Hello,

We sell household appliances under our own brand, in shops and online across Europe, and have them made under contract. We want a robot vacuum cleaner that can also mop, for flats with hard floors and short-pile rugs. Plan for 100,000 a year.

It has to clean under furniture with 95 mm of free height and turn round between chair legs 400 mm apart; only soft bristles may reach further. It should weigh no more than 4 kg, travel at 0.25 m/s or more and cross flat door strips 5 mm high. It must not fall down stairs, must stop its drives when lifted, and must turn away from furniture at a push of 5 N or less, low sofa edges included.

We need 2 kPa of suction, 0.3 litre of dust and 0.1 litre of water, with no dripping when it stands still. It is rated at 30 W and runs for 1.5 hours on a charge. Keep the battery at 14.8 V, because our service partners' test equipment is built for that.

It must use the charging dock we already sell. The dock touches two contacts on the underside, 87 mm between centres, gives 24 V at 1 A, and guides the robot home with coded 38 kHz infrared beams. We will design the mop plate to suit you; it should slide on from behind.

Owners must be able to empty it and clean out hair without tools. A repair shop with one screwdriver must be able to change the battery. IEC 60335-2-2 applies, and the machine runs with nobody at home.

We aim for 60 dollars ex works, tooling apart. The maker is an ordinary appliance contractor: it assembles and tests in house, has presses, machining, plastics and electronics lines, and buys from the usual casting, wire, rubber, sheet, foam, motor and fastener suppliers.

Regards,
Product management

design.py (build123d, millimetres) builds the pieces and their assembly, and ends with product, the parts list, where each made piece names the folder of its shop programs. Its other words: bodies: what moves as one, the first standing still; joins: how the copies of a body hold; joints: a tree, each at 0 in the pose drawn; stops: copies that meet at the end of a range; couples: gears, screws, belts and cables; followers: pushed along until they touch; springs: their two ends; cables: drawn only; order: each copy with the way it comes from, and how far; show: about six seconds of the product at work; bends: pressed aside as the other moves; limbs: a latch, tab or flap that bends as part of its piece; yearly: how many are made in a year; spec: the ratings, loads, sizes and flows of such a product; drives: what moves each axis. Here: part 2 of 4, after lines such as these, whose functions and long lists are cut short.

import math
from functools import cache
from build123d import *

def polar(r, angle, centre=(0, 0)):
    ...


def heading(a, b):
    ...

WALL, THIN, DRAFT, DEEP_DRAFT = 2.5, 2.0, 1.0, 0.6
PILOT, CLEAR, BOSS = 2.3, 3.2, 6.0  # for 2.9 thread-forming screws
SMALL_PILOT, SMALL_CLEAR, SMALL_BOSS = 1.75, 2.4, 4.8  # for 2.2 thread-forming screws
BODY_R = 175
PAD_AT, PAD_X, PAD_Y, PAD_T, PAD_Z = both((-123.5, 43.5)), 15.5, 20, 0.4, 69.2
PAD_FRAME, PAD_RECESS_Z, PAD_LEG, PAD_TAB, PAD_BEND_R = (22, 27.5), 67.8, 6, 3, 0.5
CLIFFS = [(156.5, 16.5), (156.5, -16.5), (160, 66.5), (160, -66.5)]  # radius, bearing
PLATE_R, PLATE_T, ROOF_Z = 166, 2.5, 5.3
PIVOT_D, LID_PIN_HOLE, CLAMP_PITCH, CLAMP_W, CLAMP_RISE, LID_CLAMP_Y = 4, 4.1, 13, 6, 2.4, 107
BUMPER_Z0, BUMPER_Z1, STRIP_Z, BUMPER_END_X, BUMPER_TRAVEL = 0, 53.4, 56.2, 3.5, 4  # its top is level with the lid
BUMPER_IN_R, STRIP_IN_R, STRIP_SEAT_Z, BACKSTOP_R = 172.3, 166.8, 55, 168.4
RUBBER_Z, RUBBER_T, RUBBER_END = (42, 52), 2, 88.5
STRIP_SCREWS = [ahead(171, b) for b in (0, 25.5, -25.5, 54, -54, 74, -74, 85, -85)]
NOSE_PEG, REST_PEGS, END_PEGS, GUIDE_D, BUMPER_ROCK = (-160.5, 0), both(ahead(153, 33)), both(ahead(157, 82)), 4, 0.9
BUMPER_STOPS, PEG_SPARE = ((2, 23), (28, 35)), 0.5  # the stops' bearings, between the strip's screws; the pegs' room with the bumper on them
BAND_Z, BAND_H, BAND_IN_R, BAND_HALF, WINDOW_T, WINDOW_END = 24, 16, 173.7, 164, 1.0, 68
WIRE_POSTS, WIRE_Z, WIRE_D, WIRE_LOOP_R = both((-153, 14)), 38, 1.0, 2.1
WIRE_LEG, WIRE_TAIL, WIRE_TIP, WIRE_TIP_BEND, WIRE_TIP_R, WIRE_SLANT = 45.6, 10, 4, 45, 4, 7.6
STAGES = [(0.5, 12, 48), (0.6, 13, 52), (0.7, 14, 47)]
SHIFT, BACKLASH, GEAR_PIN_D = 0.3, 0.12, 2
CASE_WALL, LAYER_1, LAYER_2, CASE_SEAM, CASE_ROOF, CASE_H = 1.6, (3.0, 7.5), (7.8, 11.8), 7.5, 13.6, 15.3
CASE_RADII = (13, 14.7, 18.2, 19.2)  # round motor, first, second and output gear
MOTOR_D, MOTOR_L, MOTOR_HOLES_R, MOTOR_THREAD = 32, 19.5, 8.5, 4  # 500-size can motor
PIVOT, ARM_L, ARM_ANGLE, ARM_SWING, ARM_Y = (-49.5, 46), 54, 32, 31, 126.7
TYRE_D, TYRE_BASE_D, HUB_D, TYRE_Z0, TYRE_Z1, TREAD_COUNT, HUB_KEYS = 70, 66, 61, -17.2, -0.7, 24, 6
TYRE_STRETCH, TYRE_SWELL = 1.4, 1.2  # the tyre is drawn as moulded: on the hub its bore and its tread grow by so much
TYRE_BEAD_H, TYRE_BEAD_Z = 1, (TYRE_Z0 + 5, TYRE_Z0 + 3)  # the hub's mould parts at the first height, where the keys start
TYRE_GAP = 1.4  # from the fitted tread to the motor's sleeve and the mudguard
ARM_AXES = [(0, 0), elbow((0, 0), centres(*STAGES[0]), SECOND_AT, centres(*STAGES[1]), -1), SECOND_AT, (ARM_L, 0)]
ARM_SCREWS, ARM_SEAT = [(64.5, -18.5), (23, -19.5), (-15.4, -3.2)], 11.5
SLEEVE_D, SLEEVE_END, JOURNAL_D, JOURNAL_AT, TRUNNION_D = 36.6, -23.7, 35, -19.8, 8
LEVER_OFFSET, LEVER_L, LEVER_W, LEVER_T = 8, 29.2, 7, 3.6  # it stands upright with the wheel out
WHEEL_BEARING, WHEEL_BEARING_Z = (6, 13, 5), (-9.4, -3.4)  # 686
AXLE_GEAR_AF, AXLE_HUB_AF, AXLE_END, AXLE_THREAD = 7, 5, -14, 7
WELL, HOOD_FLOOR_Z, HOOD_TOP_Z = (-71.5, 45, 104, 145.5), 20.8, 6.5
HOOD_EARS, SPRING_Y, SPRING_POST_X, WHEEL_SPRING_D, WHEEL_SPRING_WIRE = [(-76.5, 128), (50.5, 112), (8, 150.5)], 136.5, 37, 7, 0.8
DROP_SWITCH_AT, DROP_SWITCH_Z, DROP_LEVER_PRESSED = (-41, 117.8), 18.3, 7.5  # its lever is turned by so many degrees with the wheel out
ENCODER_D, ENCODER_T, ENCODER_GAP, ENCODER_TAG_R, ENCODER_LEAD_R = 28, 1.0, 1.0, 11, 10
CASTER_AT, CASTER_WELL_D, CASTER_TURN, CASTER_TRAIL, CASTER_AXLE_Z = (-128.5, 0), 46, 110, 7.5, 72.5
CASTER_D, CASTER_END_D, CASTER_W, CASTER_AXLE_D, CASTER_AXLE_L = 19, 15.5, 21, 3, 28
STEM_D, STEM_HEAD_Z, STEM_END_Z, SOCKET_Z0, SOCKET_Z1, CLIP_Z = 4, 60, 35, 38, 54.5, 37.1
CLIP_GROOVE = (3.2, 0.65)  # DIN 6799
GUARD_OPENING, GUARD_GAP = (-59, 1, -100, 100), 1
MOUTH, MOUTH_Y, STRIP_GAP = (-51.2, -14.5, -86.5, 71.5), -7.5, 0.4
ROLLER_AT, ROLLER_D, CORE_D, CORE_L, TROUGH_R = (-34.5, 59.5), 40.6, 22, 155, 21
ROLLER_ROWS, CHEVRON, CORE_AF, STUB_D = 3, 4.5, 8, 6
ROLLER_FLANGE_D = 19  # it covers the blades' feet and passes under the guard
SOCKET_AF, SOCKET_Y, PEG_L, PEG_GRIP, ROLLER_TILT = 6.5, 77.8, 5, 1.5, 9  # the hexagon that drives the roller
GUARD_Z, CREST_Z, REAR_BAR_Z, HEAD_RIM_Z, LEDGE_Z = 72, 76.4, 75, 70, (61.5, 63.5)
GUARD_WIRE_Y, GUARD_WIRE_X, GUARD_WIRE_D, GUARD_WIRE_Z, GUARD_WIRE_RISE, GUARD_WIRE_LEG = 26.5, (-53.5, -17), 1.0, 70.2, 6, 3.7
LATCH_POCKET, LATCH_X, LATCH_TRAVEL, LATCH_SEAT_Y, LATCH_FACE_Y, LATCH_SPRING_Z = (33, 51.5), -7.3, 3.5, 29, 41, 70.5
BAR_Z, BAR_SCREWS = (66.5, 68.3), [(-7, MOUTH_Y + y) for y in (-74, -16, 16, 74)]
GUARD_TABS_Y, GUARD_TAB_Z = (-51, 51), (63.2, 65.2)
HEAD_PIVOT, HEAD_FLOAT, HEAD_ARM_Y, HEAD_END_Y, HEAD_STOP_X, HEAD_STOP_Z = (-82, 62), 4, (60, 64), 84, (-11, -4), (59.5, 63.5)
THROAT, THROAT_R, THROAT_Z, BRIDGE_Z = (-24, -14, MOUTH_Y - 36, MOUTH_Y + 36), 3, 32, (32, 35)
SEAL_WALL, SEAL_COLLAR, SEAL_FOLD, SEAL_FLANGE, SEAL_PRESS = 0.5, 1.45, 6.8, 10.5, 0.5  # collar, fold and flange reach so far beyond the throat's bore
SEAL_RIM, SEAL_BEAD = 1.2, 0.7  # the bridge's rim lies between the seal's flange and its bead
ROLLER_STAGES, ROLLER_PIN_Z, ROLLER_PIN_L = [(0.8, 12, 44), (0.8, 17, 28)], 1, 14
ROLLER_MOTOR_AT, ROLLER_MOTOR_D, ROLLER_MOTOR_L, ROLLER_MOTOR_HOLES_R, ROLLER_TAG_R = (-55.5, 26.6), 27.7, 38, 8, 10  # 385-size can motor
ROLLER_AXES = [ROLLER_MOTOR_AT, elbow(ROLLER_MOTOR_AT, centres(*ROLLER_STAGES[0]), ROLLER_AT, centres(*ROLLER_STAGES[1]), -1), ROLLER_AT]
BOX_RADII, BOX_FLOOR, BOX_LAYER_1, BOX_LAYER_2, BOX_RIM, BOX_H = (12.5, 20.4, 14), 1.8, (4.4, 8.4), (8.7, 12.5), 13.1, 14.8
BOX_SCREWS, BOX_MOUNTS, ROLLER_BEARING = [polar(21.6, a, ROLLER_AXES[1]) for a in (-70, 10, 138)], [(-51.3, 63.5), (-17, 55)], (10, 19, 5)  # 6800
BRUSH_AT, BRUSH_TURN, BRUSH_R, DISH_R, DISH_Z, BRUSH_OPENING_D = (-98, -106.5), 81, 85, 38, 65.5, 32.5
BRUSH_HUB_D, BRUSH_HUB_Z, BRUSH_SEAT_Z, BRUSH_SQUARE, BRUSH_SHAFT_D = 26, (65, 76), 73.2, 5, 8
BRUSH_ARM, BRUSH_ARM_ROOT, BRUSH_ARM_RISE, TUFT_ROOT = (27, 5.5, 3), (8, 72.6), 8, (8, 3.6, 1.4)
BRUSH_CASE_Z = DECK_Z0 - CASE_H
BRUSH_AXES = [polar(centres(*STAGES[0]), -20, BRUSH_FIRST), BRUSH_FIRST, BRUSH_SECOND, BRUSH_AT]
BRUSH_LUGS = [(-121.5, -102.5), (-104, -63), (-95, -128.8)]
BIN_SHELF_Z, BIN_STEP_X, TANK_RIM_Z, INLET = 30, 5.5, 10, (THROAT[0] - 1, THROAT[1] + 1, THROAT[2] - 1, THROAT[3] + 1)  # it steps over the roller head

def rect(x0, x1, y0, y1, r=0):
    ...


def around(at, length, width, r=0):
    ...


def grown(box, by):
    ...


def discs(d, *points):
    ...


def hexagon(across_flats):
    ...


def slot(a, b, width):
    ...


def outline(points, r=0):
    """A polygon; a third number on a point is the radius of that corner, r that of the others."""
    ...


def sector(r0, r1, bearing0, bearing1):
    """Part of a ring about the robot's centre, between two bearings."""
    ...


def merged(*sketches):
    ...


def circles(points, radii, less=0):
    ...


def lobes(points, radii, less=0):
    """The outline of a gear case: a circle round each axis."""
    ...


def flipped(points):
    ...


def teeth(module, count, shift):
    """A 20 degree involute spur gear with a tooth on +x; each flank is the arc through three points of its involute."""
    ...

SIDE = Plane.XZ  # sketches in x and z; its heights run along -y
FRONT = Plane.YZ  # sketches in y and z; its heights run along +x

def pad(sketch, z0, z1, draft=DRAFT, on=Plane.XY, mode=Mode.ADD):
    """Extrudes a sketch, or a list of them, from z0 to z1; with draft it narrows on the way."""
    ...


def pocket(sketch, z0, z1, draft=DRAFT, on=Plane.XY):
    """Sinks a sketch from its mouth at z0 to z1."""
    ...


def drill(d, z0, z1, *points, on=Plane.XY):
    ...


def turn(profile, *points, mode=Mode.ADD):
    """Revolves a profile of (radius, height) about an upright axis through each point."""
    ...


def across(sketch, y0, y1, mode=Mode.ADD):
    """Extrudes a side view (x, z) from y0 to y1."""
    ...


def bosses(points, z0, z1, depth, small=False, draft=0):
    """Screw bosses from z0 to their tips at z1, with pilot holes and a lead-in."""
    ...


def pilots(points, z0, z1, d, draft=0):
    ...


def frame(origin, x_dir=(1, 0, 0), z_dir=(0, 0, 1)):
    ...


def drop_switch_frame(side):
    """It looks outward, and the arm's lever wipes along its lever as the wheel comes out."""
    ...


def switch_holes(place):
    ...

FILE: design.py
def pad_with_legs(inner, outer):
    """The plate with a leg at each end, whose faces run through those points, from the plate to the tip."""
    back = lambda points: [(-y, *rest) for y, *rest in points[::-1]]
    with BuildPart() as p:
        pad(outline(back(inner) + inner + outer[::-1] + back(outer[::-1])), -PAD_LEG / 2, PAD_LEG / 2, 0, FRONT)
        pad(around((0, 0), PAD_X, PAD_Y), 0, PAD_T, 0)
    return p.part


def make_charging_pad():  # its tabs are bent over inside the chassis
    t, r, half = PAD_T, PAD_BEND_R, PAD_Y / 2
    return pad_with_legs([(half + r, 0, r), (half + r, -THIN, r), (half - PAD_TAB, -THIN)], [(half + r + t, t, r + t), (half + r + t, -THIN - t, r + t), (half - PAD_TAB, -THIN - t)])


# Bumper
def band(less):
    return rect(less - BAND_HALF, BAND_HALF - less, BAND_Z - BAND_H / 2 + less, BAND_Z + BAND_H / 2 - less, 1.5 - less)


def bumper_wall():
    lean = (BUMPER_Z1 - BUMPER_Z0) * math.tan(math.radians(DEEP_DRAFT))
    return [(BUMPER_IN_R + lean, BUMPER_Z0), (BUMPER_IN_R, BUMPER_Z1), (BODY_R + 0.2, BUMPER_Z1), (BODY_R + 0.2 - lean, BUMPER_Z0)]


def band_rebate():
    with BuildPart() as p:
        pad(band(0), -BODY_R - 1, -20, DEEP_DRAFT, FRONT)
        pocket(discs(2 * BAND_IN_R), 0, BUMPER_Z1, 0)
    return p.part


def band_opening():
    return rect(-140, 140, BAND_Z - 4.5, BAND_Z + 5, 3)


def make_bumper():
    with BuildPart() as p:
        turn(bumper_wall())
        pad(rect(-180, BUMPER_END_X, -180, 180), BUMPER_Z1, BUMPER_Z0 - 1, DEEP_DRAFT, mode=Mode.INTERSECT)
        add(band_rebate(), mode=Mode.SUBTRACT)
        pocket(band_opening(), -BODY_R - 1, -60, DEEP_DRAFT, FRONT)
        pad(discs(5.2, *STRIP_SCREWS), BUMPER_Z1, BUMPER_Z1 - 8)
        pilots(STRIP_SCREWS, BUMPER_Z1, BUMPER_Z1 - 6.5, SMALL_PILOT)
    return p.part


def make_bumper_window():  # a strip of infrared-clear sheet
    with BuildPart() as p:
        pad(sector(BAND_IN_R, BAND_IN_R + WINDOW_T, -WINDOW_END, WINDOW_END), 0, BUMPER_Z1, 0)
        pad(band(0.15), -BODY_R - 1, -20, DEEP_DRAFT, FRONT, Mode.INTERSECT)
    return p.part


def rubber_radius():
    return BODY_R + 0.2 - (BUMPER_Z1 - sum(RUBBER_Z) / 2) * math.tan(math.radians(DEEP_DRAFT))


def make_bumper_rubber():  # a self-adhesive strip that spares the furniture
    with BuildPart() as p:
        pad(sector(rubber_radius(), rubber_radius() + RUBBER_T, -RUBBER_END, RUBBER_END), *RUBBER_Z, 0)
    return p.part


def peg_windows():
    """The bumper slides on the nose peg and rocks about it. Its springs hold it against the two rest pegs, so a knock on one side leaves the other side out."""
    r, rock, room = GUIDE_D / 2, math.tan(math.radians(BUMPER_ROCK)), BUMPER_TRAVEL + PEG_SPARE
    sway = lambda x: r + (x - NOSE_PEG[0]) * rock
    rests = [rect(x - room - r, x + r, y - sway(x) - 0.4, y + sway(x) + 0.4, 1) for x, y in REST_PEGS]
    ends = [rect(x - BUMPER_TRAVEL - r - 1.5, x + r + 1.5, y - sway(x), y + sway(x), 1) for x, y in END_PEGS]
    return merged(slot((NOSE_PEG[0] - room, 0), (NOSE_PEG[0] + BUMPER_TRAVEL, 0), GUIDE_D + 0.3), *rests, *ends)


def make_bumper_strip():
    outer = BODY_R + 0.2
    with BuildPart() as p:
        turn([(STRIP_IN_R, BUMPER_Z1), (outer, BUMPER_Z1), (outer - 0.1, STRIP_Z - 1), (outer - 0.6, STRIP_Z - 0.5), (outer - 1.6, STRIP_Z - 0.5), (outer - 1.8, STRIP_Z), (STRIP_IN_R + 0.1, STRIP_Z)])
        pad(outline([(-180, -180), (BUMPER_END_X + 2.5, -180), (BUMPER_END_X - 5.5, -165), (BUMPER_END_X - 5.5, 165), (BUMPER_END_X + 2.5, 180), (-180, 180)]), BUMPER_Z1, STRIP_Z, mode=Mode.INTERSECT)
        pad(merged(*[sector(r, STRIP_IN_R + 1, s * (b - 3.2), s * (b + 3.2)) for s in (1, -1) for r, b in ((147, 33), (148.5, 81.3))]), BUMPER_Z1, STRIP_Z)  # tongues
        pad(rect(-STRIP_IN_R - 1, NOSE_PEG[0] + 2, -6.5, 6.5, 1), BUMPER_Z1, STRIP_Z)
        side_cliff = CLIFFS[2][1]
        reliefs = [sector(160, 170.5, s * (side_cliff - 10), s * (side_cliff + 5.5)) for s in (1, -1)] + [sector(160, 168.1, s * (side_cliff - 15), s * (side_cliff + 9.5)) for s in (1, -1)]
        pocket(merged(*reliefs, discs(50, BRUSH_AT)), BUMPER_Z1, STRIP_Z, 0)
        pocket(peg_windows(), BUMPER_Z1, STRIP_Z, 0)
        drill(4.7, STRIP_SEAT_Z, STRIP_Z, *STRIP_SCREWS)
        drill(SMALL_CLEAR, BUMPER_Z1, STRIP_Z, *STRIP_SCREWS)
    return p.part


def wire_path(start, angle, moves):
    """A flat wire's centre line from straights (length) and bends (degrees to the left, radius)."""
    edges, at = [], start
    for move in moves:
        if isinstance(move, tuple):
            bend, r = move
            side = math.copysign(90, bend)
            centre = polar(r, angle + side, at)
            end = polar(r, angle - side + bend, centre)
            edges.append(Edge.make_three_point_arc(at, polar(r, angle - side + bend / 2, centre), end))
            angle += bend
        else:
            end = polar(move, angle, at)
            edges.append(Edge.make_line(at, end))
        at = end
    return Wire(edges)


def bent_wire(d, start, angle, moves):
    with BuildPart() as p:
        with BuildSketch(Plane((*start, 0), z_dir=(*polar(1, angle), 0))):
            Circle(d / 2)
        sweep(path=wire_path(start, angle, moves))
    return p.part


BUMPER_WIRE = (WIRE_D, (WIRE_LOOP_R, WIRE_TAIL), -90, [WIRE_TAIL, (-180, WIRE_LOOP_R), WIRE_LEG, (-WIRE_TIP_BEND, WIRE_TIP_R), WIRE_TIP])


def make_bumper_spring():  # a hairpin round its screw
    return bent_wire(*BUMPER_WIRE)


# Gears that the wheels and the side brush share
def bore(d, z0, z1, *points):
    """A through hole with a lead-in at each end."""
    r = d / 2
    turn([(0, z0), (r + 0.25, z0), (r, z0 + 0.25), (r, z1 - 0.25), (r + 0.25, z1), (0, z1)], *points, mode=Mode.SUBTRACT)


def gear_web(module, count, hub_d, z0, z1, depth):
    """Cores a gear from its face z0 toward z1, between hub and rim."""
    pocket(discs(module * (count - 3.1) - 3.6) - discs(hub_d), z0, z0 + math.copysign(depth, z1 - z0))


def make_motor_pinion():
    module, count, _ = STAGES[0]
    with BuildPart() as p:
        pad(teeth(module, count, SHIFT), LAYER_1[0] - 0.3, LAYER_1[1], 0)
        bore(1.99, LAYER_1[0] - 0.3, LAYER_1[1])
    return p.part


def make_first_gear():
    with BuildPart() as p:
        pad(teeth(STAGES[0][0], STAGES[0][2], -SHIFT), *LAYER_1, 0)
        pad(teeth(*STAGES[1][:2], SHIFT), LAYER_1[1], LAYER_2[1], 0)
        gear_web(STAGES[0][0], STAGES[0][2], 6, *LAYER_1, 2.5)
        bore(GEAR_PIN_D + 0.1, LAYER_1[0], LAYER_2[1])
    return p.part


def make_second_gear():
    with BuildPart() as p:
        pad(teeth(STAGES[1][0], STAGES[1][2], -SHIFT), *LAYER_2, 0)
        pad(teeth(*STAGES[2][:2], SHIFT), LAYER_1[0], LAYER_2[0], 0)
        gear_web(STAGES[1][0], STAGES[1][2], 6, *LAYER_2[::-1], 2)
        bore(GEAR_PIN_D + 0.1, LAYER_1[0], LAYER_2[1])
    return p.part


def make_wheel_gear():
    with BuildPart() as p:
        pad(teeth(STAGES[2][0], STAGES[2][2], -SHIFT), *LAYER_1, 0)
        gear_web(STAGES[2][0], STAGES[2][2], 12, *LAYER_1, 2.3)
        pocket(hexagon(AXLE_GEAR_AF - 0.04), *LAYER_1, 0)
    return p.part


def train(axes, stages, last_angle=0):
    """The angle of each shaft of a gear train, from motor to output, at which all teeth mesh."""
    angles = [last_angle]
    for (_, pinion, wheel), a, b in zip(stages[::-1], axes[::-1], axes[-2::-1]):
        line = heading(a, b)
        angles.insert(0, (line + 180 + 180 / pinion + (line - angles[0]) * wheel / pinion) % (360 / pinion))
    return angles


def motor_holes(axes, r):
    return [polar(r, heading(axes[0], axes[1]) + a, axes[0]) for a in (90, -90)]


# Wheel modules; an arm's x runs from its pivot to the wheel, its z outward
def arm_frame(side):
    return frame((PIVOT[0], side * ARM_Y, PIVOT[1]), (math.cos(math.radians(ARM_ANGLE)), 0, math.sin(math.radians(ARM_ANGLE))), (0, side, 0))


def arm_points(side, points):
    return flipped(points) if side > 0 else points


def lever(angle, pivot=(0, 0)):
    """Root and tip of the lever on an arm, turned by that angle from upright."""
    return [polar(reach, angle - 90, polar(LEVER_OFFSET, angle, pivot)) for reach in (12, LEVER_L)]


def arm_outline():
    return [*circles(ARM_AXES, CASE_RADII), discs(7, *ARM_SCREWS[:2]), slot(ARM_SCREWS[2], polar(CASE_RADII[0] - 2, heading((0, 0), ARM_SCREWS[2])), 7)]


@cache
def make_right_arm_case():
    wheel, (lever_root, lever_tip) = ARM_AXES[3], lever(-ARM_ANGLE)
    _, bearing_d, bearing_w = WHEEL_BEARING
    guard_r = TYRE_D / 2 + TYRE_GAP
    fan = outline([wheel, polar(60, -19, wheel), polar(60, -72, wheel)])
    with BuildPart() as p:
        pad(arm_outline(), 0, CASE_SEAM)
        pad(discs(SLEEVE_D), 0, CASE_WALL, 0)
        pad(slot(lever_root, lever_tip, LEVER_W), 0, LEVER_T)
        turn([(0, LEVER_T), (2.2, LEVER_T), (2, SPRING_Y - ARM_Y + 3.6), (0, SPRING_Y - ARM_Y + 3.6)], lever_tip)
        # mudguard behind the tyre
        pad(discs(2 * guard_r + 4, wheel) & fan, 0, 2.6)
        pad((discs(2 * guard_r + 4, wheel) - discs(2 * guard_r, wheel)) & fan, 0, TYRE_Z0 + 0.7, DEEP_DRAFT)
        pocket(circles(ARM_AXES, CASE_RADII, CASE_WALL), CASE_SEAM, CASE_WALL)
        pad(lobes(ARM_AXES, CASE_RADII, 0.9) - lobes(ARM_AXES, CASE_RADII, CASE_WALL), CASE_SEAM, CASE_SEAM + 0.8, 0)  # lip
        # sleeve round the motor, whose end is the inner pivot
        turn([(MOTOR_D / 2 + 0.15, 0), (SLEEVE_D / 2, 0), (SLEEVE_D / 2 - 0.2, JOURNAL_AT), (JOURNAL_D / 2, JOURNAL_AT), (JOURNAL_D / 2 - 0.05, SLEEVE_END), (MOTOR_D / 2 + 0.45, SLEEVE_END)])
        pocket(discs(2 * guard_r + 0.1, wheel) & discs(SLEEVE_D + 2), JOURNAL_AT, 0, 0.5)  # room for the tread
        drill(6.5, 0, CASE_WALL)
        drill(2.7, 0, CASE_WALL, *motor_holes(ARM_AXES, MOTOR_HOLES_R))
        pad(discs(5, *ARM_AXES[1:3]), CASE_WALL, LAYER_1[0] - 0.2)
        pad(discs(5, ARM_AXES[2]), 0, -1.2)  # the motor closes the other pin's hole
        drill(GEAR_PIN_D - 0.02, 0, LAYER_1[0], *ARM_AXES[1:3])
        # seats for the axle's two bearings
        outer, inner = WHEEL_BEARING_Z
        pad(discs(bearing_d + 4.2, wheel), 0, outer)
        r = bearing_d / 2
        turn([(0, outer), (r + 0.3, outer), (r + 0.01, outer + 0.3), (r - 0.04, outer + bearing_w), (r - 0.9, outer + bearing_w), (r - 0.9, inner), (r - 0.04, inner), (r + 0.01, CASE_WALL - 0.3), (r + 0.3, CASE_WALL), (0, CASE_WALL)], wheel, mode=Mode.SUBTRACT)
        pilots(ARM_SCREWS, CASE_SEAM, 1.2, SMALL_PILOT, DRAFT)
    return p.part


@cache
def make_right_arm_cover():
    end = WELL[3] - ARM_Y + 0.3
    with BuildPart() as p:
        pad(arm_outline(), CASE_SEAM, CASE_H)
        pocket(circles(ARM_AXES, CASE_RADII, CASE_WALL), CASE_SEAM, CASE_ROOF)
        pocket(lobes(ARM_AXES, CASE_RADII, 0.8), CASE_SEAM, CASE_SEAM + 0.9, 0)
        pad(discs(5, *ARM_AXES[1:3]), CASE_ROOF, LAYER_2[1] + 0.2)
        pad(discs(10, ARM_AXES[3]) - discs(7.2, ARM_AXES[3]), CASE_ROOF, LAYER_1[1] + 0.3, DEEP_DRAFT)  # keeps axle and gear in
        pilots(ARM_AXES[1:3], LAYER_2[1] + 0.2, 14.2, GEAR_PIN_D + 0.05)
        turn([(0, CASE_H), (6, CASE_H), (5.9, CASE_H + 0.8), (TRUNNION_D / 2, CASE_H + 0.8), (TRUNNION_D / 2, end - 0.4), (TRUNNION_D / 2 - 0.4, end), (0, end)])
        pocket(discs(4.4), CASE_ROOF, end - CASE_WALL)
        pocket(discs(4.8, *ARM_SCREWS), CASE_H, ARM_SEAT)
        drill(SMALL_CLEAR, CASE_SEAM, ARM_SEAT, *ARM_SCREWS)
    return p.part


def mirrored(part):
    with BuildPart() as p:
        add(mirror(part, Plane.XZ, mode=Mode.PRIVATE))
    return p.part


def make_left_arm_case():
    return mirrored(make_right_arm_case())


def make_left_arm_cover():
    return mirrored(make_right_arm_cover())


def lever_edge(swing, side):
    """Where an edge of the arm's lever crosses the hood's floor, with the wheel swung in by that angle."""
    (x, z), a = lever(-swing, PIVOT)[1], math.radians(swing)
    return x + (HOOD_FLOOR_Z - z) * math.tan(a) + side * LEVER_W / 2 / math.cos(a)


@cache
def make_left_wheel_hood():
    x0, x1, y0, y1 = WELL
    rim, bay_y, holes = PIVOT[1], 132.6, switch_holes(drop_switch_frame(1))

    def hood(less):
        with BuildPart() as h:
            pad(rect(*grown(WELL, -less), 4 - less), rim, HOOD_TOP_Z, DEEP_DRAFT)
            across(outline([(x0 - 1, rim), (x0 - 1, HOOD_FLOOR_Z + less), (-31 + less, HOOD_FLOOR_Z + less), (-19 + less / 2, HOOD_TOP_Z + 0.3 + less, 16 - less), (x1 + 0.5 - less, HOOD_TOP_Z + 0.3 + less, 19 - less), (x1 + 1 - less, rim)]), y0 - 1, y1 + 1, Mode.INTERSECT)
            pocket(rect(x0 - 2, x1 + 2, bay_y - less, y1 + 2), HOOD_FLOOR_Z + less, 0, -DRAFT)
        return h.part

    with BuildPart() as p:
        add(hood(0))
        pad(merged(slot(HOOD_EARS[0], (x0, HOOD_EARS[0][1]), 8), slot(HOOD_EARS[1], (x1, HOOD_EARS[1][1]), 8), slot(HOOD_EARS[2], (HOOD_EARS[2][0], y1), 8)), rim, rim - WALL)
        add(hood(THIN + 0.3), mode=Mode.SUBTRACT)
        drill(CLEAR, rim - WALL, rim, *HOOD_EARS)
        across(discs(JOURNAL_D + 0.4, PIVOT), y0 - 1, y0 + 3.5, Mode.SUBTRACT)
        across(discs(TRUNNION_D + 0.3, PIVOT), y1 - 4, y1 + 1, Mode.SUBTRACT)
        # the lever's window stops the arm with the wheel out; with the wheel in, the gear case stands on a rib
        pocket(rect(lever_edge(ARM_SWING, -1) - 1, lever_edge(0, 1), ARM_Y - 1, SPRING_Y + 4.5), HOOD_FLOOR_Z, HOOD_FLOOR_Z + 3, 0)
        wheel_x, wheel_z = polar(ARM_L, ARM_ANGLE - ARM_SWING, PIVOT)
        pad(rect(wheel_x - 1.5, wheel_x + 1.5, bay_y - THIN, y1 - 1), wheel_z - CASE_RADII[3], HOOD_FLOOR_Z + 1, -DRAFT)
        pocket(rect(-66, -51, y0 + 4, 122, 2), HOOD_FLOOR_Z, HOOD_FLOOR_Z + 3, 0)
        pad(around((SPRING_POST_X + 1.5, SPRING_Y + 0.5), 7, 3.6, 1.7), HOOD_FLOOR_Z, ROOF_Z + 0.7)
        pad(discs(SMALL_BOSS, *holes), HOOD_FLOOR_Z + 1, DROP_SWITCH_Z + 8.3)
        bosses(holes, HOOD_FLOOR_Z, DROP_SWITCH_Z, 7.2, small=True)
    return p.part


def make_right_wheel_hood():
    return mirrored(make_left_wheel_hood())


def make_wheel_axle():
    bore_d = WHEEL_BEARING[0]
    with BuildPart() as p:
        turn([(0, WHEEL_BEARING_Z[0]), (bore_d / 2 - 0.15, WHEEL_BEARING_Z[0]), (bore_d / 2, WHEEL_BEARING_Z[0] + 0.2), (bore_d / 2, CASE_WALL), (0, CASE_WALL)])
        pad(hexagon(AXLE_GEAR_AF), CASE_WALL, LAYER_1[1], 0)
        pad(hexagon(AXLE_HUB_AF - 0.1), WHEEL_BEARING_Z[0], AXLE_END, 0)
        drill(3, AXLE_END, AXLE_END + AXLE_THREAD)  # M3
        turn([(0, AXLE_END + AXLE_THREAD), (1.25, AXLE_END + AXLE_THREAD), (1.25, AXLE_END + AXLE_THREAD + 2), (0, AXLE_END + AXLE_THREAD + 2.75)], mode=Mode.SUBTRACT)
    return p.part


def hub_keys(inward=0):
    return merged(*[rect(HUB_D / 2 - 0.8 - inward, HUB_D / 2 + 0.8, -2, 2).rotate(Axis.Z, k * 360 / HUB_KEYS) for k in range(HUB_KEYS)])


def tyre_bead(seat_d):  # a ring round the hub, and its groove in the tyre: it keeps the tyre from walking off sideways
    return discs(seat_d + 2 * TYRE_BEAD_H) - discs(seat_d - 2 * TYRE_BEAD_H)


def make_wheel_hub():
    r, face, shoulder, parting = HUB_D / 2, TYRE_Z0, WHEEL_BEARING_Z[0], TYRE_BEAD_Z[0]
    with BuildPart() as p:
        turn([(0, face), (r - 0.55, face), (r - 0.15, face + 0.4), (r, parting), (r - 0.15, TYRE_Z1), (r - 1.8, TYRE_Z1), (r - 2.1, face + THIN), (5.9, face + THIN), (5.8, shoulder - 0.5), (4, shoulder - 0.5), (4, shoulder), (0, shoulder)])
        pad(merged(*[rect(5, r - 1.2, -0.7, 0.7).rotate(Axis.Z, k * 360 / HUB_KEYS) for k in range(HUB_KEYS)]), face + THIN, shoulder - 0.8)
        pad(tyre_bead(HUB_D), *TYRE_BEAD_Z)
        pad(hub_keys(), parting, TYRE_Z1)
        pocket(discs(8), face, AXLE_END)
        pocket(hexagon(AXLE_HUB_AF), AXLE_END, shoulder, 0)
    return p.part


def make_tyre():
    """Three rows of blocks: chevrons in the middle, and at each side blocks between them."""
    half, mid = (TYRE_Z1 - TYRE_Z0) / 2, (TYRE_Z0 + TYRE_Z1) / 2
    chevron = outline([(-3.6, mid), (-1.7, mid + 3.5), (3.5, mid + 3.5), (1.7, mid), (3.5, mid - 3.5), (-1.7, mid - 3.5)])
    shoulders = merged(*[outline([(-3, mid + s * 4.2), (-2.2, mid + s * half), (3.2, mid + s * half), (2.4, mid + s * 4.2)]) for s in (1, -1)])
    blocks, bore_r, base_r, tread_r = [], (HUB_D - TYRE_STRETCH) / 2, (TYRE_BASE_D - TYRE_SWELL) / 2, (TYRE_D - TYRE_SWELL) / 2
    for sketch, stagger, crown in ((chevron, 0, 0.15), (shoulders, 0.5, 0.7)):
        with BuildPart() as block:
            pad(sketch, base_r - 0.6, tread_r - crown, 6, FRONT)
        blocks += [s.rotate(Axis.Z, (k + stagger) * 360 / TREAD_COUNT) for s in block.solids() for k in range(TREAD_COUNT)]
    with BuildPart() as p:
        turn([(bore_r - 0.15, TYRE_Z0), (base_r, TYRE_Z0), (base_r, TYRE_Z1), (bore_r, TYRE_Z1)])
        add(blocks)
        pocket(tyre_bead(2 * bore_r), *TYRE_BEAD_Z)
        pocket(hub_keys(TYRE_STRETCH), TYRE_Z1, TYRE_BEAD_Z[0], 0)
    return p.part


def make_encoder_board():  # on the motor's tail
    with BuildPart() as p:
        pad(discs(ENCODER_D), 0, ENCODER_T, 0)
        drill(7, 0, ENCODER_T)
        drill(1.6, 0, ENCODER_T, (0, ENCODER_TAG_R), (0, -ENCODER_TAG_R))
    return p.part


def spring_ends(side):
    """The wheel spring's coil lies between the peg on the arm's lever and the post on the hood."""
    x, z = lever(0, PIVOT)[1]
    return (x + 2.4, side * SPRING_Y, z), (SPRING_POST_X - 2, side * SPRING_Y, z)


def coil(outer, wire, length):
    with BuildPart() as p:
        pad(discs(outer) - discs(outer - 2 * wire), 0, length, 0)
    return p.part

def make_wheel_spring():
    return coil(WHEEL_SPRING_D, WHEEL_SPRING_WIRE, math.dist(*spring_ends(1)))


# Caster; the roller trails toward +x
def make_caster_fork():
    r, foot, wall = CASTER_WELL_D / 2 - 1.3, 56, 1.8
    half = CASTER_W / 2 + 0.4
    bay = (CASTER_TRAIL - CASTER_D / 2 - 0.8, CASTER_TRAIL + CASTER_D / 2 + 0.8, -half, half)
    dome = lambda more: [(0, foot), (r + more, foot), (r + more - 0.6, 70 + more, 7.5 + more), (8, 75.5 + more, 20), (0, 75.5 + more)]
    cheeks = merged(*[discs(13, (CASTER_TRAIL - 0.8, s * (half + 0.2))) for s in (1, -1)])
    with BuildPart() as room:
        turn([*dome(-wall)[:2], (r - wall, STEM_HEAD_Z + 1.5), *dome(-wall)[2:]])
        pocket(rect(bay[0] - wall, r, -half - wall, half + wall), 80, STEM_HEAD_Z - wall, 0.5)
        pocket(merged(*[around((CASTER_TRAIL, s * (half + 2)), 6.4, 9) for s in (1, -1)]), 80, 68.5)
    with BuildPart() as band:
        turn(dome(0.6))
        pad(merged(*[rect(-30, bay[0], y - 0.6, y + 0.6) for y in (-7.5, 0, 7.5)]), 80, foot, 0, mode=Mode.INTERSECT)
    with BuildPart() as p:
        turn(dome(0))
        add(band.part)
        pad(cheeks, 68, 75.2, 4)
        add(room.part, mode=Mode.SUBTRACT)
        pad(discs(8.4), STEM_HEAD_Z, SOCKET_Z1 + 0.1)
        pocket(rect(*bay, 1), 80, STEM_HEAD_Z, 0.5)
        bore(STEM_D - 0.06, SOCKET_Z1 + 0.1, STEM_HEAD_Z)
        mouth = CASTER_AXLE_D / 2 - 0.2
        seat = merged(discs(CASTER_AXLE_D, (CASTER_TRAIL, CASTER_AXLE_Z)),
                      outline([(CASTER_TRAIL + s * x, z) for s, way in ((1, 1), (-1, -1)) for x, z in ((mouth, CASTER_AXLE_Z), (mouth, CASTER_AXLE_Z + 1.2), (mouth + 1.2, 77))[::way]]))
        across(seat, -CASTER_AXLE_L / 2 - 0.3, CASTER_AXLE_L / 2 + 0.3, Mode.SUBTRACT)
    return p.part


def make_caster_roller():
    half, r = CASTER_W / 2, CASTER_AXLE_D / 2 + 0.1
    with BuildPart() as p:
        with BuildSketch(SIDE):
            with BuildLine():
                ThreePointArc((CASTER_END_D / 2, -half), (CASTER_D / 2, 0), (CASTER_END_D / 2, half))
                Polyline((CASTER_END_D / 2, half), (0, half), (0, -half), (CASTER_END_D / 2, -half))
            make_face()
        revolve(axis=Axis.Z)
        for s in (1, -1):
            turn([(3.4, s * half), (6.1, s * half), (5.9, s * 1), (3.6, s * 1)], mode=Mode.SUBTRACT)
        turn([(0, -half), (r + 0.12, -half), (r - 0.03, 0), (r + 0.12, half), (0, half)], mode=Mode.SUBTRACT)
    return p.part


def stem_profile():
    r, top = STEM_D / 2, STEM_HEAD_Z + 1.5
    return [(0, STEM_END_Z), (r - 0.4, STEM_END_Z), (r, STEM_END_Z + 0.4), (r, STEM_HEAD_Z), (r + 0.7, STEM_HEAD_Z), (r + 0.7, top - 0.4), (r + 0.3, top), (0, top)]


def make_caster_stem():
    with BuildPart() as p:
        turn(stem_profile())
        pocket(discs(2 * STEM_D) - discs(CLIP_GROOVE[0]), CLIP_Z, CLIP_Z + CLIP_GROOVE[1], 0)
    return p.part


# Side brush
def brush_outline():
    return lobes(BRUSH_AXES, CASE_RADII)


def brush_room(less=0):
    return lobes(BRUSH_AXES, CASE_RADII, CASE_WALL + less)


def brush_flange():
    return merged(brush_outline(), discs(8, *BRUSH_LUGS), *[slot(lug, min(BRUSH_AXES, key=lambda a: math.dist(a, lug)), 7) for lug in BRUSH_LUGS])


def make_brush_case():
    with BuildPart() as p:
        pad(brush_flange(), CASE_ROOF, CASE_ROOF - WALL)
        pad(circles(BRUSH_AXES, CASE_RADII), CASE_ROOF, 0)
        pocket(circles(BRUSH_AXES, CASE_RADII, CASE_WALL), CASE_ROOF, CASE_WALL)
        pad(merged(discs(5, *BRUSH_AXES[1:3]), discs(12, BRUSH_AT)), CASE_WALL, LAYER_1[0] - 0.15)
        pad(discs(5, BRUSH_AXES[2]), 0, -1.2)
        drill(GEAR_PIN_D - 0.02, 0, LAYER_1[0], *BRUSH_AXES[1:3])
        bore(BRUSH_SHAFT_D + 0.2, 0, LAYER_1[0] - 0.15, BRUSH_AT)
        drill(6.5, 0, CASE_WALL, BRUSH_AXES[0])
        drill(2.7, 0, CASE_WALL, *motor_holes(BRUSH_AXES, MOTOR_HOLES_R))
        drill(CLEAR, 0, CASE_ROOF, *BRUSH_LUGS)
    return p.part


def make_brush_case_lid():
    top = BRUSH_HUB_Z[0] - 0.6 - BRUSH_CASE_Z
    with BuildPart() as p:
        pad(brush_flange(), CASE_ROOF, CASE_H, 0)
        pad(brush_room(0.15) - brush_room(1.15), CASE_ROOF, CASE_ROOF - 1, 0)
        pad(discs(5, *BRUSH_AXES[1:3]), CASE_ROOF, LAYER_2[1] + 0.2)
        pilots(BRUSH_AXES[1:3], LAYER_2[1] + 0.2, 14.2, GEAR_PIN_D + 0.05)
        pad(discs(12.4, BRUSH_AT), CASE_H, top)
        pocket(discs(BRUSH_SHAFT_D + 0.2, BRUSH_AT), CASE_ROOF, top, DEEP_DRAFT)
        drill(CLEAR, CASE_ROOF, CASE_H, *BRUSH_LUGS)
    return p.part


def make_brush_gear():  # output gear and shaft in one; the side brush snaps over its two prongs
    r, half = BRUSH_SHAFT_D / 2, BRUSH_SQUARE / 2
    shoulder, seat, end = [z - BRUSH_CASE_Z for z in (BRUSH_HUB_Z[0] + 1, BRUSH_SEAT_Z, BRUSH_HUB_Z[1] - 0.5)]
    with BuildPart() as p:
        pad(teeth(STAGES[2][0], STAGES[2][2], -SHIFT), *LAYER_1, 0)
        gear_web(STAGES[2][0], STAGES[2][2], 9.5, *LAYER_1[::-1], 2.3)
        turn([(0, 0.2), (r - 0.3, 0.2), (r, 0.5), (r, LAYER_1[1]), (r + 0.7, LAYER_1[1]), (r + 0.63, CASE_ROOF - 0.1), (r, CASE_ROOF - 0.1), (r - 0.19, shoulder), (0, shoulder)])
        pad(around((0, 0), BRUSH_SQUARE, BRUSH_SQUARE, 0.6), shoulder, end, DEEP_DRAFT)
        # the slot's core leaves the mould first, so that the prongs can bend in as their barbs come out
        barb = [(1.5, seat), (half - 0.1, seat), (half + 0.22, seat + 0.55), (half - 0.2, end - 0.2), (1.5, end - 0.2)]
        across(merged(*[outline([(s * x, z) for x, z in barb]) for s in (1, -1)]), -1.2, 1.2)
        pocket(rect(-0.6, 0.6, -half - 1, half + 1), end, shoulder + 0.3, DEEP_DRAFT)
        pocket(discs(4.4), 0.2, shoulder - 2.5, DEEP_DRAFT)
    return p.part


def brush_arm_frame():
    return Location((BRUSH_ARM_ROOT[0], 0, BRUSH_ARM_ROOT[1]), (0, -BRUSH_ARM_RISE, 0))


def brush_arm_side():
    """An arm and its peg from the side, as they stand on the hub."""
    length, _, thick = BRUSH_ARM
    x, z = BRUSH_ARM_ROOT
    bar = rect(0, length, -thick / 2, thick / 2).rotate(Axis.Z, BRUSH_ARM_RISE).moved(Pos(x, z))
    return merged(bar, rect(x - 0.3, x + 2.7, z - 6.5, z + 1.45))


def make_brush_hub():
    r, (foot, top), (x, z) = BRUSH_HUB_D / 2, BRUSH_HUB_Z, BRUSH_ARM_ROOT
    width = BRUSH_ARM[1]
    sockets = lambda x0, x1, w: merged(*[rect(x0, x1, -w / 2, w / 2).rotate(Axis.Z, a) for a in (0, 120, 240)])
    with BuildPart() as p:
        turn([(0, foot + 1), (4.8, foot + 1), (5, top - 3), (r - 2.2, top - 5.5, 2.5), (r - 1.8, foot), (r, foot), (r - 0.3, top - 3, 5.5), (5, top, 6), (0, top)])
        pad(sockets(4.5, r - 1.2, width + 2.6), z - 1.6, foot + 0.5)
        pad(sockets(4.5, 9.2, width + 2.6), z - 1.6, z + 1.2)
        pocket(sockets(x - 0.3, r + 1, width), z - 1.6, top + 1, -DRAFT)
        pocket(sockets(x - 0.15, x + 2.55, width - 0.4), z, foot, DEEP_DRAFT)  # they squeeze the arms' pegs
        pocket(around((0, 0), BRUSH_SQUARE + 0.1, BRUSH_SQUARE + 0.1, 0.5), foot + 1, BRUSH_SEAT_Z + 0.1, DEEP_DRAFT)
        pocket(discs(7.6), top, BRUSH_SEAT_Z)  # the shaft's barbs catch on its floor
    return p.part


def make_brush_arm():
    length, width, _ = BRUSH_ARM
    depth, tuft_w, tuft_t = TUFT_ROOT
    with BuildPart() as p:
        across(brush_arm_side().moved(Pos(-BRUSH_ARM_ROOT[0], -BRUSH_ARM_ROOT[1])).rotate(Axis.Z, -BRUSH_ARM_RISE), -width / 2, width / 2)
        pocket(around((0, 0), tuft_w + 0.06, tuft_t + 0.06), length, length - depth, 0, FRONT)
    return p.part


def make_brush_tuft():
    depth, width, thick = TUFT_ROOT
    start, reach, count = BRUSH_ARM[0], BRUSH_R - BRUSH_ARM_ROOT[0] - BRUSH_ARM[0], 7
    with BuildPart() as p:
        pad(around((0, 0), width, thick), start - depth, start + 1, 0, FRONT)
        for row in (-1, 1):
            lean = Plane.XY.rotated((0, -row * 0.7, 0))
            for k in range(count):
                spread = (k - (count - 1) / 2 + row / 4) / count
                root, tip, long = spread * (width - 0.3), spread * 14, reach - (k % 3) * 0.8
                pad(outline([(start + 0.5, root - 0.2), (start + long, tip - 0.42), (start + long, tip + 0.42), (start + 0.5, root + 0.2)]), -0.25, 0.25, 0, lean)
    return p.part


# Roller head; it floats on two pivots ahead of it
HEAD = grown(GUARD_OPENING, -GUARD_GAP)
CAP_REACH, CAP_W, CAP_FLANGE, CAP_L = CORE_L / 2 + 1.8, 12, 1.4, 5.2  # the bearing cap at the roller's free end, from the roller's middle


def trough(less):
    """Side view of the roller's trough."""
    x, z = ROLLER_AT
    r, lean = TROUGH_R + THIN - less, 0.2
    return merged(discs(2 * r, ROLLER_AT) & rect(x - 30, x + 30, z - 30, z), outline([(x - r, z), (x + r, z), (x + r + lean, HEAD_RIM_Z), (x - r - lean, HEAD_RIM_Z)]))


def saddle(width, top):
    x, z = ROLLER_AT
    return merged(discs(width, ROLLER_AT), outline([(x - width / 2, z), (x + width / 2, z), (x + width / 2 + 0.2, top), (x - width / 2 - 0.2, top)]))


def latch_frame(side):
    """y points outward, the way in which the latch shuts."""
    return Location((LATCH_X, MOUTH_Y, 0), (0, 0, 90 - side * 90))


def make_roller_housing():
    x0, x1, y0, _ = HEAD
    x, z = ROLLER_AT
    ledge0, ledge1 = LEDGE_Z
    rear = x + TROUGH_R
    plan = (x0 - 1, x1, y0, HEAD_END_Y)
    with BuildPart() as room:
        across(trough(THIN), y0, HEAD_END_Y)
        across(rect(x, x1, ledge1, HEAD_RIM_Z), y0, HEAD_END_Y)
        pad(rect(x0 - 1, x1 - 1.8, y0 + 1.8, HEAD_END_Y - THIN), HEAD_RIM_Z, 30, DEEP_DRAFT, mode=Mode.INTERSECT)
    with BuildPart() as p:
        across(trough(0), y0, HEAD_END_Y)
        across(rect(x, x1, ledge0, HEAD_RIM_Z), y0, HEAD_END_Y)
        pad(rect(*plan), HEAD_RIM_Z, 30, DEEP_DRAFT, mode=Mode.INTERSECT)
        pad(rect(*grown(THROAT, 1.8), THROAT_R + 1.8), z, THROAT_Z, DEEP_DRAFT)
        add(room.part, mode=Mode.SUBTRACT)
        pocket(rect(*THROAT, THROAT_R), z - 1, THROAT_Z, DEEP_DRAFT)
        half = CAP_W / 2 + 0.05
        seat = [(half, z - half), (half + 0.1, ledge1 - 1.5), (half + 1.6, ledge1)]
        for s, gap in ((1, saddle(SOCKET_AF + 3.5, HEAD_RIM_Z)), (-1, outline([(x + k * u, v) for k in (1, -1) for u, v in seat[::k]]))):  # a web passes the drive peg, the other seats the cap
            y = MOUTH_Y + s * CAP_REACH
            with BuildPart() as web:
                pad(rect(x0, rear + 1, y + s * (CAP_FLANGE + 0.3), y + s * (CAP_FLANGE + 2)), ledge1, 30, -DEEP_DRAFT)
                across(trough(1), y0, HEAD_END_Y, Mode.INTERSECT)
                across(gap, y0, HEAD_END_Y, Mode.SUBTRACT)
            add(web.part)
        across(saddle(ROLLER_BEARING[1] + 4.4, HEAD_RIM_Z), HEAD_END_Y - 3, HEAD_END_Y + 1, Mode.SUBTRACT)
        for mx, mz in BOX_MOUNTS:  # lugs that the gearbox is screwed to
            with BuildPart() as lug:
                pad(rect(mx - 2.2, mx + 2.2, HEAD_END_Y - 7, HEAD_END_Y - 1), mz + 2.4, 35, -DEEP_DRAFT)
                across(trough(1), y0, HEAD_END_Y, Mode.INTERSECT)
            add(lug.part)
        drill(SMALL_PILOT, -HEAD_END_Y, -HEAD_END_Y + 6, *BOX_MOUNTS, on=SIDE)
        for s in (1, -1):
            px, pz = HEAD_PIVOT
            pad(rect(px, x0 + 1.5, s * HEAD_ARM_Y[0], s * HEAD_ARM_Y[1]), pz, pz + 3.5)
            pad(rect(px, x0 + 1.5, s * HEAD_ARM_Y[0], s * HEAD_ARM_Y[1]), pz, pz - 3.5)
            across(discs(7.2, HEAD_PIVOT), s * HEAD_ARM_Y[0], s * (HEAD_ARM_Y[1] + 0.2))
            across(discs(PIVOT_D - 0.1, HEAD_PIVOT), s * HEAD_ARM_Y[1], s * (HEAD_ARM_Y[1] + CLAMP_W + 0.5))
            pocket(rect(-4.2, 4.2, LATCH_FACE_Y - 1.5, LATCH_FACE_Y + 6.4).moved(latch_frame(s)), ledge1, ledge0, 0)
        pad(rect(*HEAD_STOP_X, y0 + 1, -WELL[2] + 0.8), *HEAD_STOP_Z)  # stop
        for y in GUARD_TABS_Y:  # eyes for the guard's front tabs
            pad(rect(x0 - 4.2, x0 + 1.5, y - 7, y + 7), GUARD_TAB_Z[1] + 2, GUARD_TAB_Z[0] - 1)
            pocket(rect(x0 - 2.6, x0 + 0.9, y - 5.3, y + 5.3), GUARD_TAB_Z[0] - 3, GUARD_TAB_Z[1] + 0.1)
            pocket(rect(x0 - 0.3, x0 + 3, y - 5.5, y + 5.5), HEAD_RIM_Z, GUARD_TAB_Z[0] - 1)
    return p.part


def make_throat_seal():  # 30 Shore A: its fold rolls as the head floats, it is buttoned into the bridge like a grommet, and the bin sets down on its lip
    t, inner, outer, seat, tip = SEAL_WALL, SEAL_COLLAR, SEAL_FOLD, BRIDGE_Z[0], BIN_SHELF_Z - SEAL_PRESS
    crest, bend = seat + 4.6, (outer - inner) / 2 - 0.1
    profile = [(inner, THROAT_Z), (inner, crest, bend), (outer, crest, bend), (outer, seat), (SEAL_FLANGE, seat), (SEAL_FLANGE, seat - 1), (outer + 0.4, seat - 1),
               (outer + 1.8, tip + 0.35), (outer + 1.1, tip), (outer - t, seat - 1), (outer - t, crest - t, bend - t), (inner + t, crest - t, bend - t)]
    profile += [(inner + t, THROAT_Z - t), (0, THROAT_Z - t), (0, THROAT_Z)]  # a cuff on the throat's end face
    under = seat + SEAL_RIM + 0.05
    bead = [(outer - t / 2, under), (outer + SEAL_BEAD, under), (outer + SEAL_BEAD, under + 0.55), (outer - t / 2, under + 1.5)]
    with BuildPart() as p:
        with BuildSketch(SIDE.offset(-MOUTH_Y)):
            for points in (profile, bead):
                add(outline([(THROAT[1] + u, *rest) for u, *rest in points]))
        sweep(path=rect(*THROAT, THROAT_R).wire())
    return p.part


# the gearbox's x and y are the robot's x and -z; its z runs outward from the head's end
BOX_FRAME = frame((0, HEAD_END_Y, 0), (1, 0, 0), (0, 1, 0))
BOX_AXES, BOX_LUGS, BOX_FEET = flipped(ROLLER_AXES), flipped(BOX_SCREWS), flipped(BOX_MOUNTS)


def box_outline():
    return merged(lobes(BOX_AXES, BOX_RADII), discs(6, *BOX_LUGS))


def make_roller_gearbox():
    motor, middle, out = BOX_AXES
    _, bearing_d, bearing_w = ROLLER_BEARING
    floor, seat, r = BOX_FLOOR, BOX_LAYER_1[0] - 0.3, bearing_d / 2
    with BuildPart() as p:
        pad([*circles(BOX_AXES, BOX_RADII), discs(6, *BOX_LUGS)], 0, BOX_RIM, DEEP_DRAFT)
        pad(merged(*[slot(foot, out, 6.4) for foot in BOX_FEET]), 0, floor, 0)
        pocket(circles(BOX_AXES, BOX_RADII, CASE_WALL), BOX_RIM, floor)
        pad(discs(bearing_d + 4, out), floor, -2)
        pad(discs(bearing_d + 3.6, out), floor, seat)
        turn([(0, -2), (r - 1.5, -2), (r - 1.5, seat - bearing_w), (r - 0.04, seat - bearing_w), (r + 0.01, seat - 0.3), (r + 0.3, seat), (0, seat)], out, mode=Mode.SUBTRACT)
        pad(discs(6.4, middle), floor, seat)
        drill(2.97, ROLLER_PIN_Z, seat, middle)
        drill(10.2, 0, floor, motor)
        drill(2.7, 0, floor, *motor_holes(BOX_AXES, ROLLER_MOTOR_HOLES_R))
        drill(SMALL_CLEAR, 0, floor, *BOX_FEET)
        pilots(BOX_LUGS, BOX_RIM, 5, SMALL_PILOT, DRAFT)
    return p.part


def make_roller_gearbox_lid():
    with BuildPart() as p:
        pad(box_outline(), BOX_RIM, BOX_H, 0)
        pad(lobes(BOX_AXES, BOX_RADII, CASE_WALL + 0.1) - lobes(BOX_AXES, BOX_RADII, CASE_WALL + 1.1) - discs(2 * BOX_RADII[1] - 2.6, BOX_AXES[1]), BOX_RIM, BOX_RIM - 1, 0)
        pad(discs(6.4, BOX_AXES[1]), BOX_RIM, BOX_LAYER_2[1] + 0.2)
        pad(discs(6.4, BOX_AXES[1]), BOX_H, BOX_H + 1.6)
        pad(discs(3, polar(8.8, heading(*BOX_AXES[1:]), BOX_AXES[2])), BOX_RIM, BOX_LAYER_1[1] + 0.2)  # keeps the output gear in its bearing
        drill(3.05, BOX_LAYER_2[1], ROLLER_PIN_Z + ROLLER_PIN_L + 0.2, BOX_AXES[1])
        pad(discs(5, *BOX_LUGS), BOX_RIM, BOX_H)
        drill(SMALL_CLEAR, BOX_RIM, BOX_H, *BOX_LUGS)
    return p.part


def make_roller_pinion():
    with BuildPart() as p:
        pad(teeth(*ROLLER_STAGES[0][:2], SHIFT), BOX_LAYER_2[0] - 0.2, BOX_LAYER_2[1] + 0.2, 0)
        bore(2.29, BOX_LAYER_2[0] - 0.2, BOX_LAYER_2[1] + 0.2)
    return p.part


def make_roller_middle_gear():
    module, _, count = ROLLER_STAGES[0]
    with BuildPart() as p:
        pad(teeth(module, count, -SHIFT), *BOX_LAYER_2, 0)
        pad(teeth(*ROLLER_STAGES[1][:2], SHIFT), BOX_LAYER_1[0], BOX_LAYER_2[0], 0)
        gear_web(module, count, 7, *BOX_LAYER_2[::-1], 2)
        pocket(discs(8.6) - discs(6.2), BOX_LAYER_1[0], BOX_LAYER_1[0] + 3)
        bore(3.1, BOX_LAYER_1[0], BOX_LAYER_2[1])
    return p.part


def make_roller_gear():  # its hub ends in a hexagon socket for the roller's peg
    module, _, count = ROLLER_STAGES[1]
    r, end, seat = ROLLER_BEARING[0] / 2, SOCKET_Y - HEAD_END_Y, BOX_LAYER_1[0] - 0.3
    with BuildPart() as p:
        pad(teeth(module, count, -SHIFT), *BOX_LAYER_1, 0)
        turn([(0, end), (r - 0.4, end), (r - 0.1, end + 0.3), (r + 0.02, seat - ROLLER_BEARING[2] - 0.3), (r + 0.02, seat), (r + 1, seat), (r + 1, BOX_LAYER_1[0]), (0, BOX_LAYER_1[0])])
        pocket(hexagon(SOCKET_AF), end, end + PEG_L + 0.6, DEEP_DRAFT)
        pocket(discs(5.6), BOX_LAYER_1[1], end + PEG_L + 2.2)
        pocket(discs(15.5) - discs(9.6), BOX_LAYER_1[1], BOX_LAYER_1[1] - 2)
    return p.part


# the roller's own z is its axis
ROLLER_FRAME = frame((ROLLER_AT[0], MOUTH_Y, ROLLER_AT[1]), (1, 0, 0), (0, 1, 0))
FOOT_R, FOOT_W, NECK_W = (6.5, 8.7), 4.4, 2


def t_foot(more=0):
    """Half of a blade's T-shaped foot, and of its slot."""
    (r0, r1), a, b = FOOT_R, FOOT_W / 2 + more, NECK_W / 2
    return [(r0, a), (r1, a), (r1, b), (CORE_D / 2 + 0.2, b)]


def core_section():
    slots = [outline(t_foot() + flipped(t_foot())[::-1]).rotate(Axis.Z, k * 180 / ROLLER_ROWS) for k in range(2 * ROLLER_ROWS)]
    return discs(CORE_D) - hexagon(CORE_AF).rotate(Axis.Z, 30) - merged(*slots)


def make_roller_core():
    with BuildPart() as p:
        pad(core_section(), -CORE_L / 2, CORE_L / 2, 0)
    return p.part


def blade(thick, notches, grip):
    """A blade on a straight foot, whose tip runs in a shallow V."""
    half = CORE_L / 2 - 0.2
    sections = []
    for z, lean in ((-half, -CHEVRON), (0, CHEVRON), (half, -CHEVRON)):
        tip = math.sqrt((ROLLER_D / 2) ** 2 - (CHEVRON + 0.6) ** 2)
        sections.append(outline([*t_foot(grip), (tip, lean + thick / 2), (tip, lean - thick / 2), *flipped(t_foot(grip))[::-1]]).faces()[0].moved(Pos(0, 0, z)))
    with BuildPart() as p:
        loft(sections, ruled=True)
        across(merged(*[rect(r, ROLLER_D, z - w / 2, z + w / 2) for r, z, w in notches]), -10, 10, Mode.SUBTRACT)
    return p.part


WIRE_NOTCHES = [(CORE_D / 2 + 0.6, s * GUARD_WIRE_Y, 5) for s in (1, -1)]


def make_roller_fin():
    return blade(1.0, WIRE_NOTCHES, 0.05)


def make_roller_bristles():  # a row of nylon tufts
    pitch = GUARD_WIRE_Y / 5
    return blade(1.8, WIRE_NOTCHES + [(CORE_D / 2 + 1, k * pitch, 1.4) for k in range(-14, 15) if abs(k) != 5], 0.025)


def roller_end():
    """The flange that both ends have, with the hexagon that is pressed into the core."""
    end = CORE_L / 2
    pad(discs(ROLLER_FLANGE_D), end, end + 1.5, 0)
    pad(hexagon(CORE_AF + 0.1).rotate(Axis.Z, 30), end, end - 8, 0.5)
    pocket(discs(4.6), end - 8, end - 2, DEEP_DRAFT)


def make_roller_plug():  # its tapered peg enters the socket at any angle, turns into line, and lets the roller tilt out
    flange, mouth = CORE_L / 2 + 1.5, SOCKET_Y - MOUTH_Y
    with BuildPart() as p:
        roller_end()
        pad(hexagon(SOCKET_AF - 0.15), flange, mouth + PEG_GRIP, 0.5)
        pad(hexagon(SOCKET_AF - 0.35), mouth + PEG_GRIP, mouth + PEG_L, ROLLER_TILT)
        pocket(discs(2.8), CORE_L / 2 - 2, mouth + PEG_GRIP, DEEP_DRAFT)
    return p.part


STUB_END = CAP_REACH + CAP_L + 0.2


def make_roller_stub():  # the free end's journal; a screw and a washer keep the cap on it
    with BuildPart() as p:
        roller_end()
        pad(discs(STUB_D), CORE_L / 2 + 1.5, STUB_END, DEEP_DRAFT)
        pilots([(0, 0)], STUB_END, CORE_L / 2 - 2, PILOT)
    return p.part


def make_roller_cap():  # a square plain bearing that drops into the housing's seat, whichever side is up
    with BuildPart() as p:
        pad(discs(CAP_W + 6), 0, CAP_FLANGE, 0)
        pad(around((0, 0), CAP_W, CAP_W, 2.5), CAP_FLANGE, CAP_L, DEEP_DRAFT)
        bore(STUB_D + 0.2, 0, CAP_L)
    return p.part


def make_guard():
    x0, x1, y0, y1 = HEAD
    _, mx1, my0, my1 = MOUTH
    z0, wall = HEAD_RIM_Z, 1.8
    crest = lambda less: [(x0 + 6 + less / 2, GUARD_Z - less - 0.5), (x0 + 6.2 + less / 2, GUARD_Z + 0.6 - less), (-40, CREST_Z - less, 14), (x1 - 3.6 - less / 2, CREST_Z - less, 1.5), (x1 - 2.6 - less, GUARD_Z - less - 0.5)]
    ends = [(y0, my0), (my1, y1)]
    with BuildPart() as p:
        pad(rect(*HEAD, 1), z0, GUARD_Z, 0)
        for a, b in ends:  # skids over the roller's ends
            with BuildPart() as skid:
                across(outline(crest(0)), a, b)
                pad(rect(x0, x1, a, b), GUARD_Z - 1, CREST_Z + 1, 2, mode=Mode.INTERSECT)
            add(skid.part)
        across(outline([(mx1, z0), (x1 - 2, z0), (x1 - 2, GUARD_Z), (x1 - 3.2, REAR_BAR_Z, 1.5), (mx1, REAR_BAR_Z)]), my0 - 1, my1 + 1)
        with BuildPart() as ribs:
            across(outline([(x, z + 0.5, *r) for x, z, *r in crest(0)[:3]] + [(x1 - 6, CREST_Z + 0.5), (x1 - 6, GUARD_Z)]), y0, y1)
            pad(merged(*[rect(x0, x1, y - 0.7, y + 0.7) for y in (my1 + 5.5, my1 + 12, my0 - 3.3, my0 - 6.6)]), z0, CREST_Z + 1, 0, mode=Mode.INTERSECT)
        add(ribs.part)
        for a, b in ends:
            with BuildPart() as room:
                across(outline([(x0 + 7.2, z0 - 1), *crest(wall)[1:4], (x1 - 4, z0 - 1)]), a, b)
                pad(rect(x0, x1, a + 1.3, b - 1.3), z0 - 1, CREST_Z, 2, mode=Mode.INTERSECT)
            add(room.part, mode=Mode.SUBTRACT)
        pocket(rect(mx1 - 1, x1 - 3.9, my0 - 2, my1 + 2), z0 - 1, REAR_BAR_Z - THIN)
        pocket(rect(*MOUTH), z0 - 1, CREST_Z + 2, 0)
        across(discs(ROLLER_D + 0.8, ROLLER_AT), my0, my1, Mode.SUBTRACT)
        across(discs(2 * BOX_RADII[2] + 0.8, ROLLER_AT), HEAD_END_Y - 3, y1 + 1, Mode.SUBTRACT)
        pad(around((ROLLER_AT[0], MOUTH_Y - CAP_REACH - CAP_FLANGE - 2), 9, 1.6), CREST_Z - wall + 0.6, ROLLER_AT[1] + CAP_W / 2)  # holds the bearing cap down
        for s in (1, -1):
            place = latch_frame(s)
            pocket(rect(-3.2, 3.2, *LATCH_POCKET).moved(place), z0 + 0.5, REAR_BAR_Z - 1.6, 0)
            pocket(rect(-3.2, 3.2, *LATCH_POCKET).moved(place), REAR_BAR_Z - 1.6, REAR_BAR_Z + 1, -30)
            pocket(rect(LATCH_X, x1 + 1, *[MOUTH_Y + s * y for y in LATCH_POCKET]), GUARD_Z, REAR_BAR_Z + 1, -DRAFT)  # the finger's way in from behind
            pocket(outline([(-4.2, 30), (1, 30), (-1.6, 24.5)] if s > 0 else [(4.2, 30), (-1, 30), (1.6, 24.5)]).moved(place), REAR_BAR_Z + 1, REAR_BAR_Z - 0.3, 0)  # arrow
            at = (GUARD_WIRE_X[0], MOUTH_Y + s * GUARD_WIRE_Y)
            pad(around((at[0] + 0.3, at[1]), 4.4, 3.6, 0.8), GUARD_Z, GUARD_Z + 1.2)
            pad(discs(3.6, at), z0 + 1, BAR_Z[0])
            pocket(slot(at, (at[0] + 5, at[1]), GUARD_WIRE_D + 0.3), GUARD_Z + 2, GUARD_WIRE_Z, DRAFT)
            drill(GUARD_WIRE_D + 0.1, GUARD_Z, BAR_Z[0], at)
        bosses(BAR_SCREWS, REAR_BAR_Z - THIN, BAR_Z[1], 5.4, small=True, draft=DRAFT)
        for y in GUARD_TABS_Y:
            low, high = GUARD_TAB_Z
            pad(rect(x0, x0 + 2.2, y - 5, y + 5), z0, low)
            across(outline([(x0 + 1, high), (x0 - 1.9, high), (x0 - 1.9, high - 1), (x0 - 0.5, low), (x0 + 1, low)]), y - 4.5, y + 4.5)
    return p.part


def make_guard_bar():  # clamps the strip and carries the latches and wires
    _, mx1, my0, my1 = MOUTH
    z0, z1 = BAR_Z
    with BuildPart() as p:
        pad(rect(mx1, -2.4, my0 + 1.5, my1 - 1.5, 1), z0, z1, 0)
        pad(rect(mx1, mx1 + 2.6, my0 + 1.5, my1 - 1.5), z1, REAR_BAR_Z - THIN - 1.1)
        for s in (1, -1):
            place, at = latch_frame(s), (GUARD_WIRE_X[1], MOUTH_Y + s * GUARD_WIRE_Y)
            pad(slot(at, (mx1 + 1, at[1]), 3.4), z0, GUARD_WIRE_Z)
            drill(GUARD_WIRE_D + 0.1, z0, GUARD_WIRE_Z, at)
            pad(rect(-3.1, 3.1, LATCH_SEAT_Y - 1.8, LATCH_SEAT_Y).moved(place), z1, REAR_BAR_Z - THIN - 0.2)
            pad(merged(*[rect(k * 2.15, k * 3.1, LATCH_SEAT_Y - 1, LATCH_FACE_Y - LATCH_TRAVEL - 0.5).moved(place) for k in (1, -1)]), z1, LATCH_SPRING_Z + 0.7)  # they guide the spring
            pocket(rect(-3.2, 3.2, LATCH_FACE_Y + 2 - LATCH_TRAVEL, LATCH_FACE_Y + 8.5).moved(place), z0, z1, 0)
        drill(SMALL_CLEAR, z0, z1, *BAR_SCREWS)
    return p.part


def strip_section():
    mx1, z = MOUTH[1], REAR_BAR_Z - THIN
    return [(mx1 + 2.6, z - 1.2), (mx1 + 2.6, z - 2.6), (mx1 + 3.8, z - 2.6), (mx1 + 3.8, z), (mx1 - 0.3, z), (mx1 - 2, z + 2.4), (mx1 - 7, z + 4.6), (mx1 - 7.5, z + 3.7), (mx1 - 2.8, z + 1.4), (mx1 - 1, z - 1.2)]
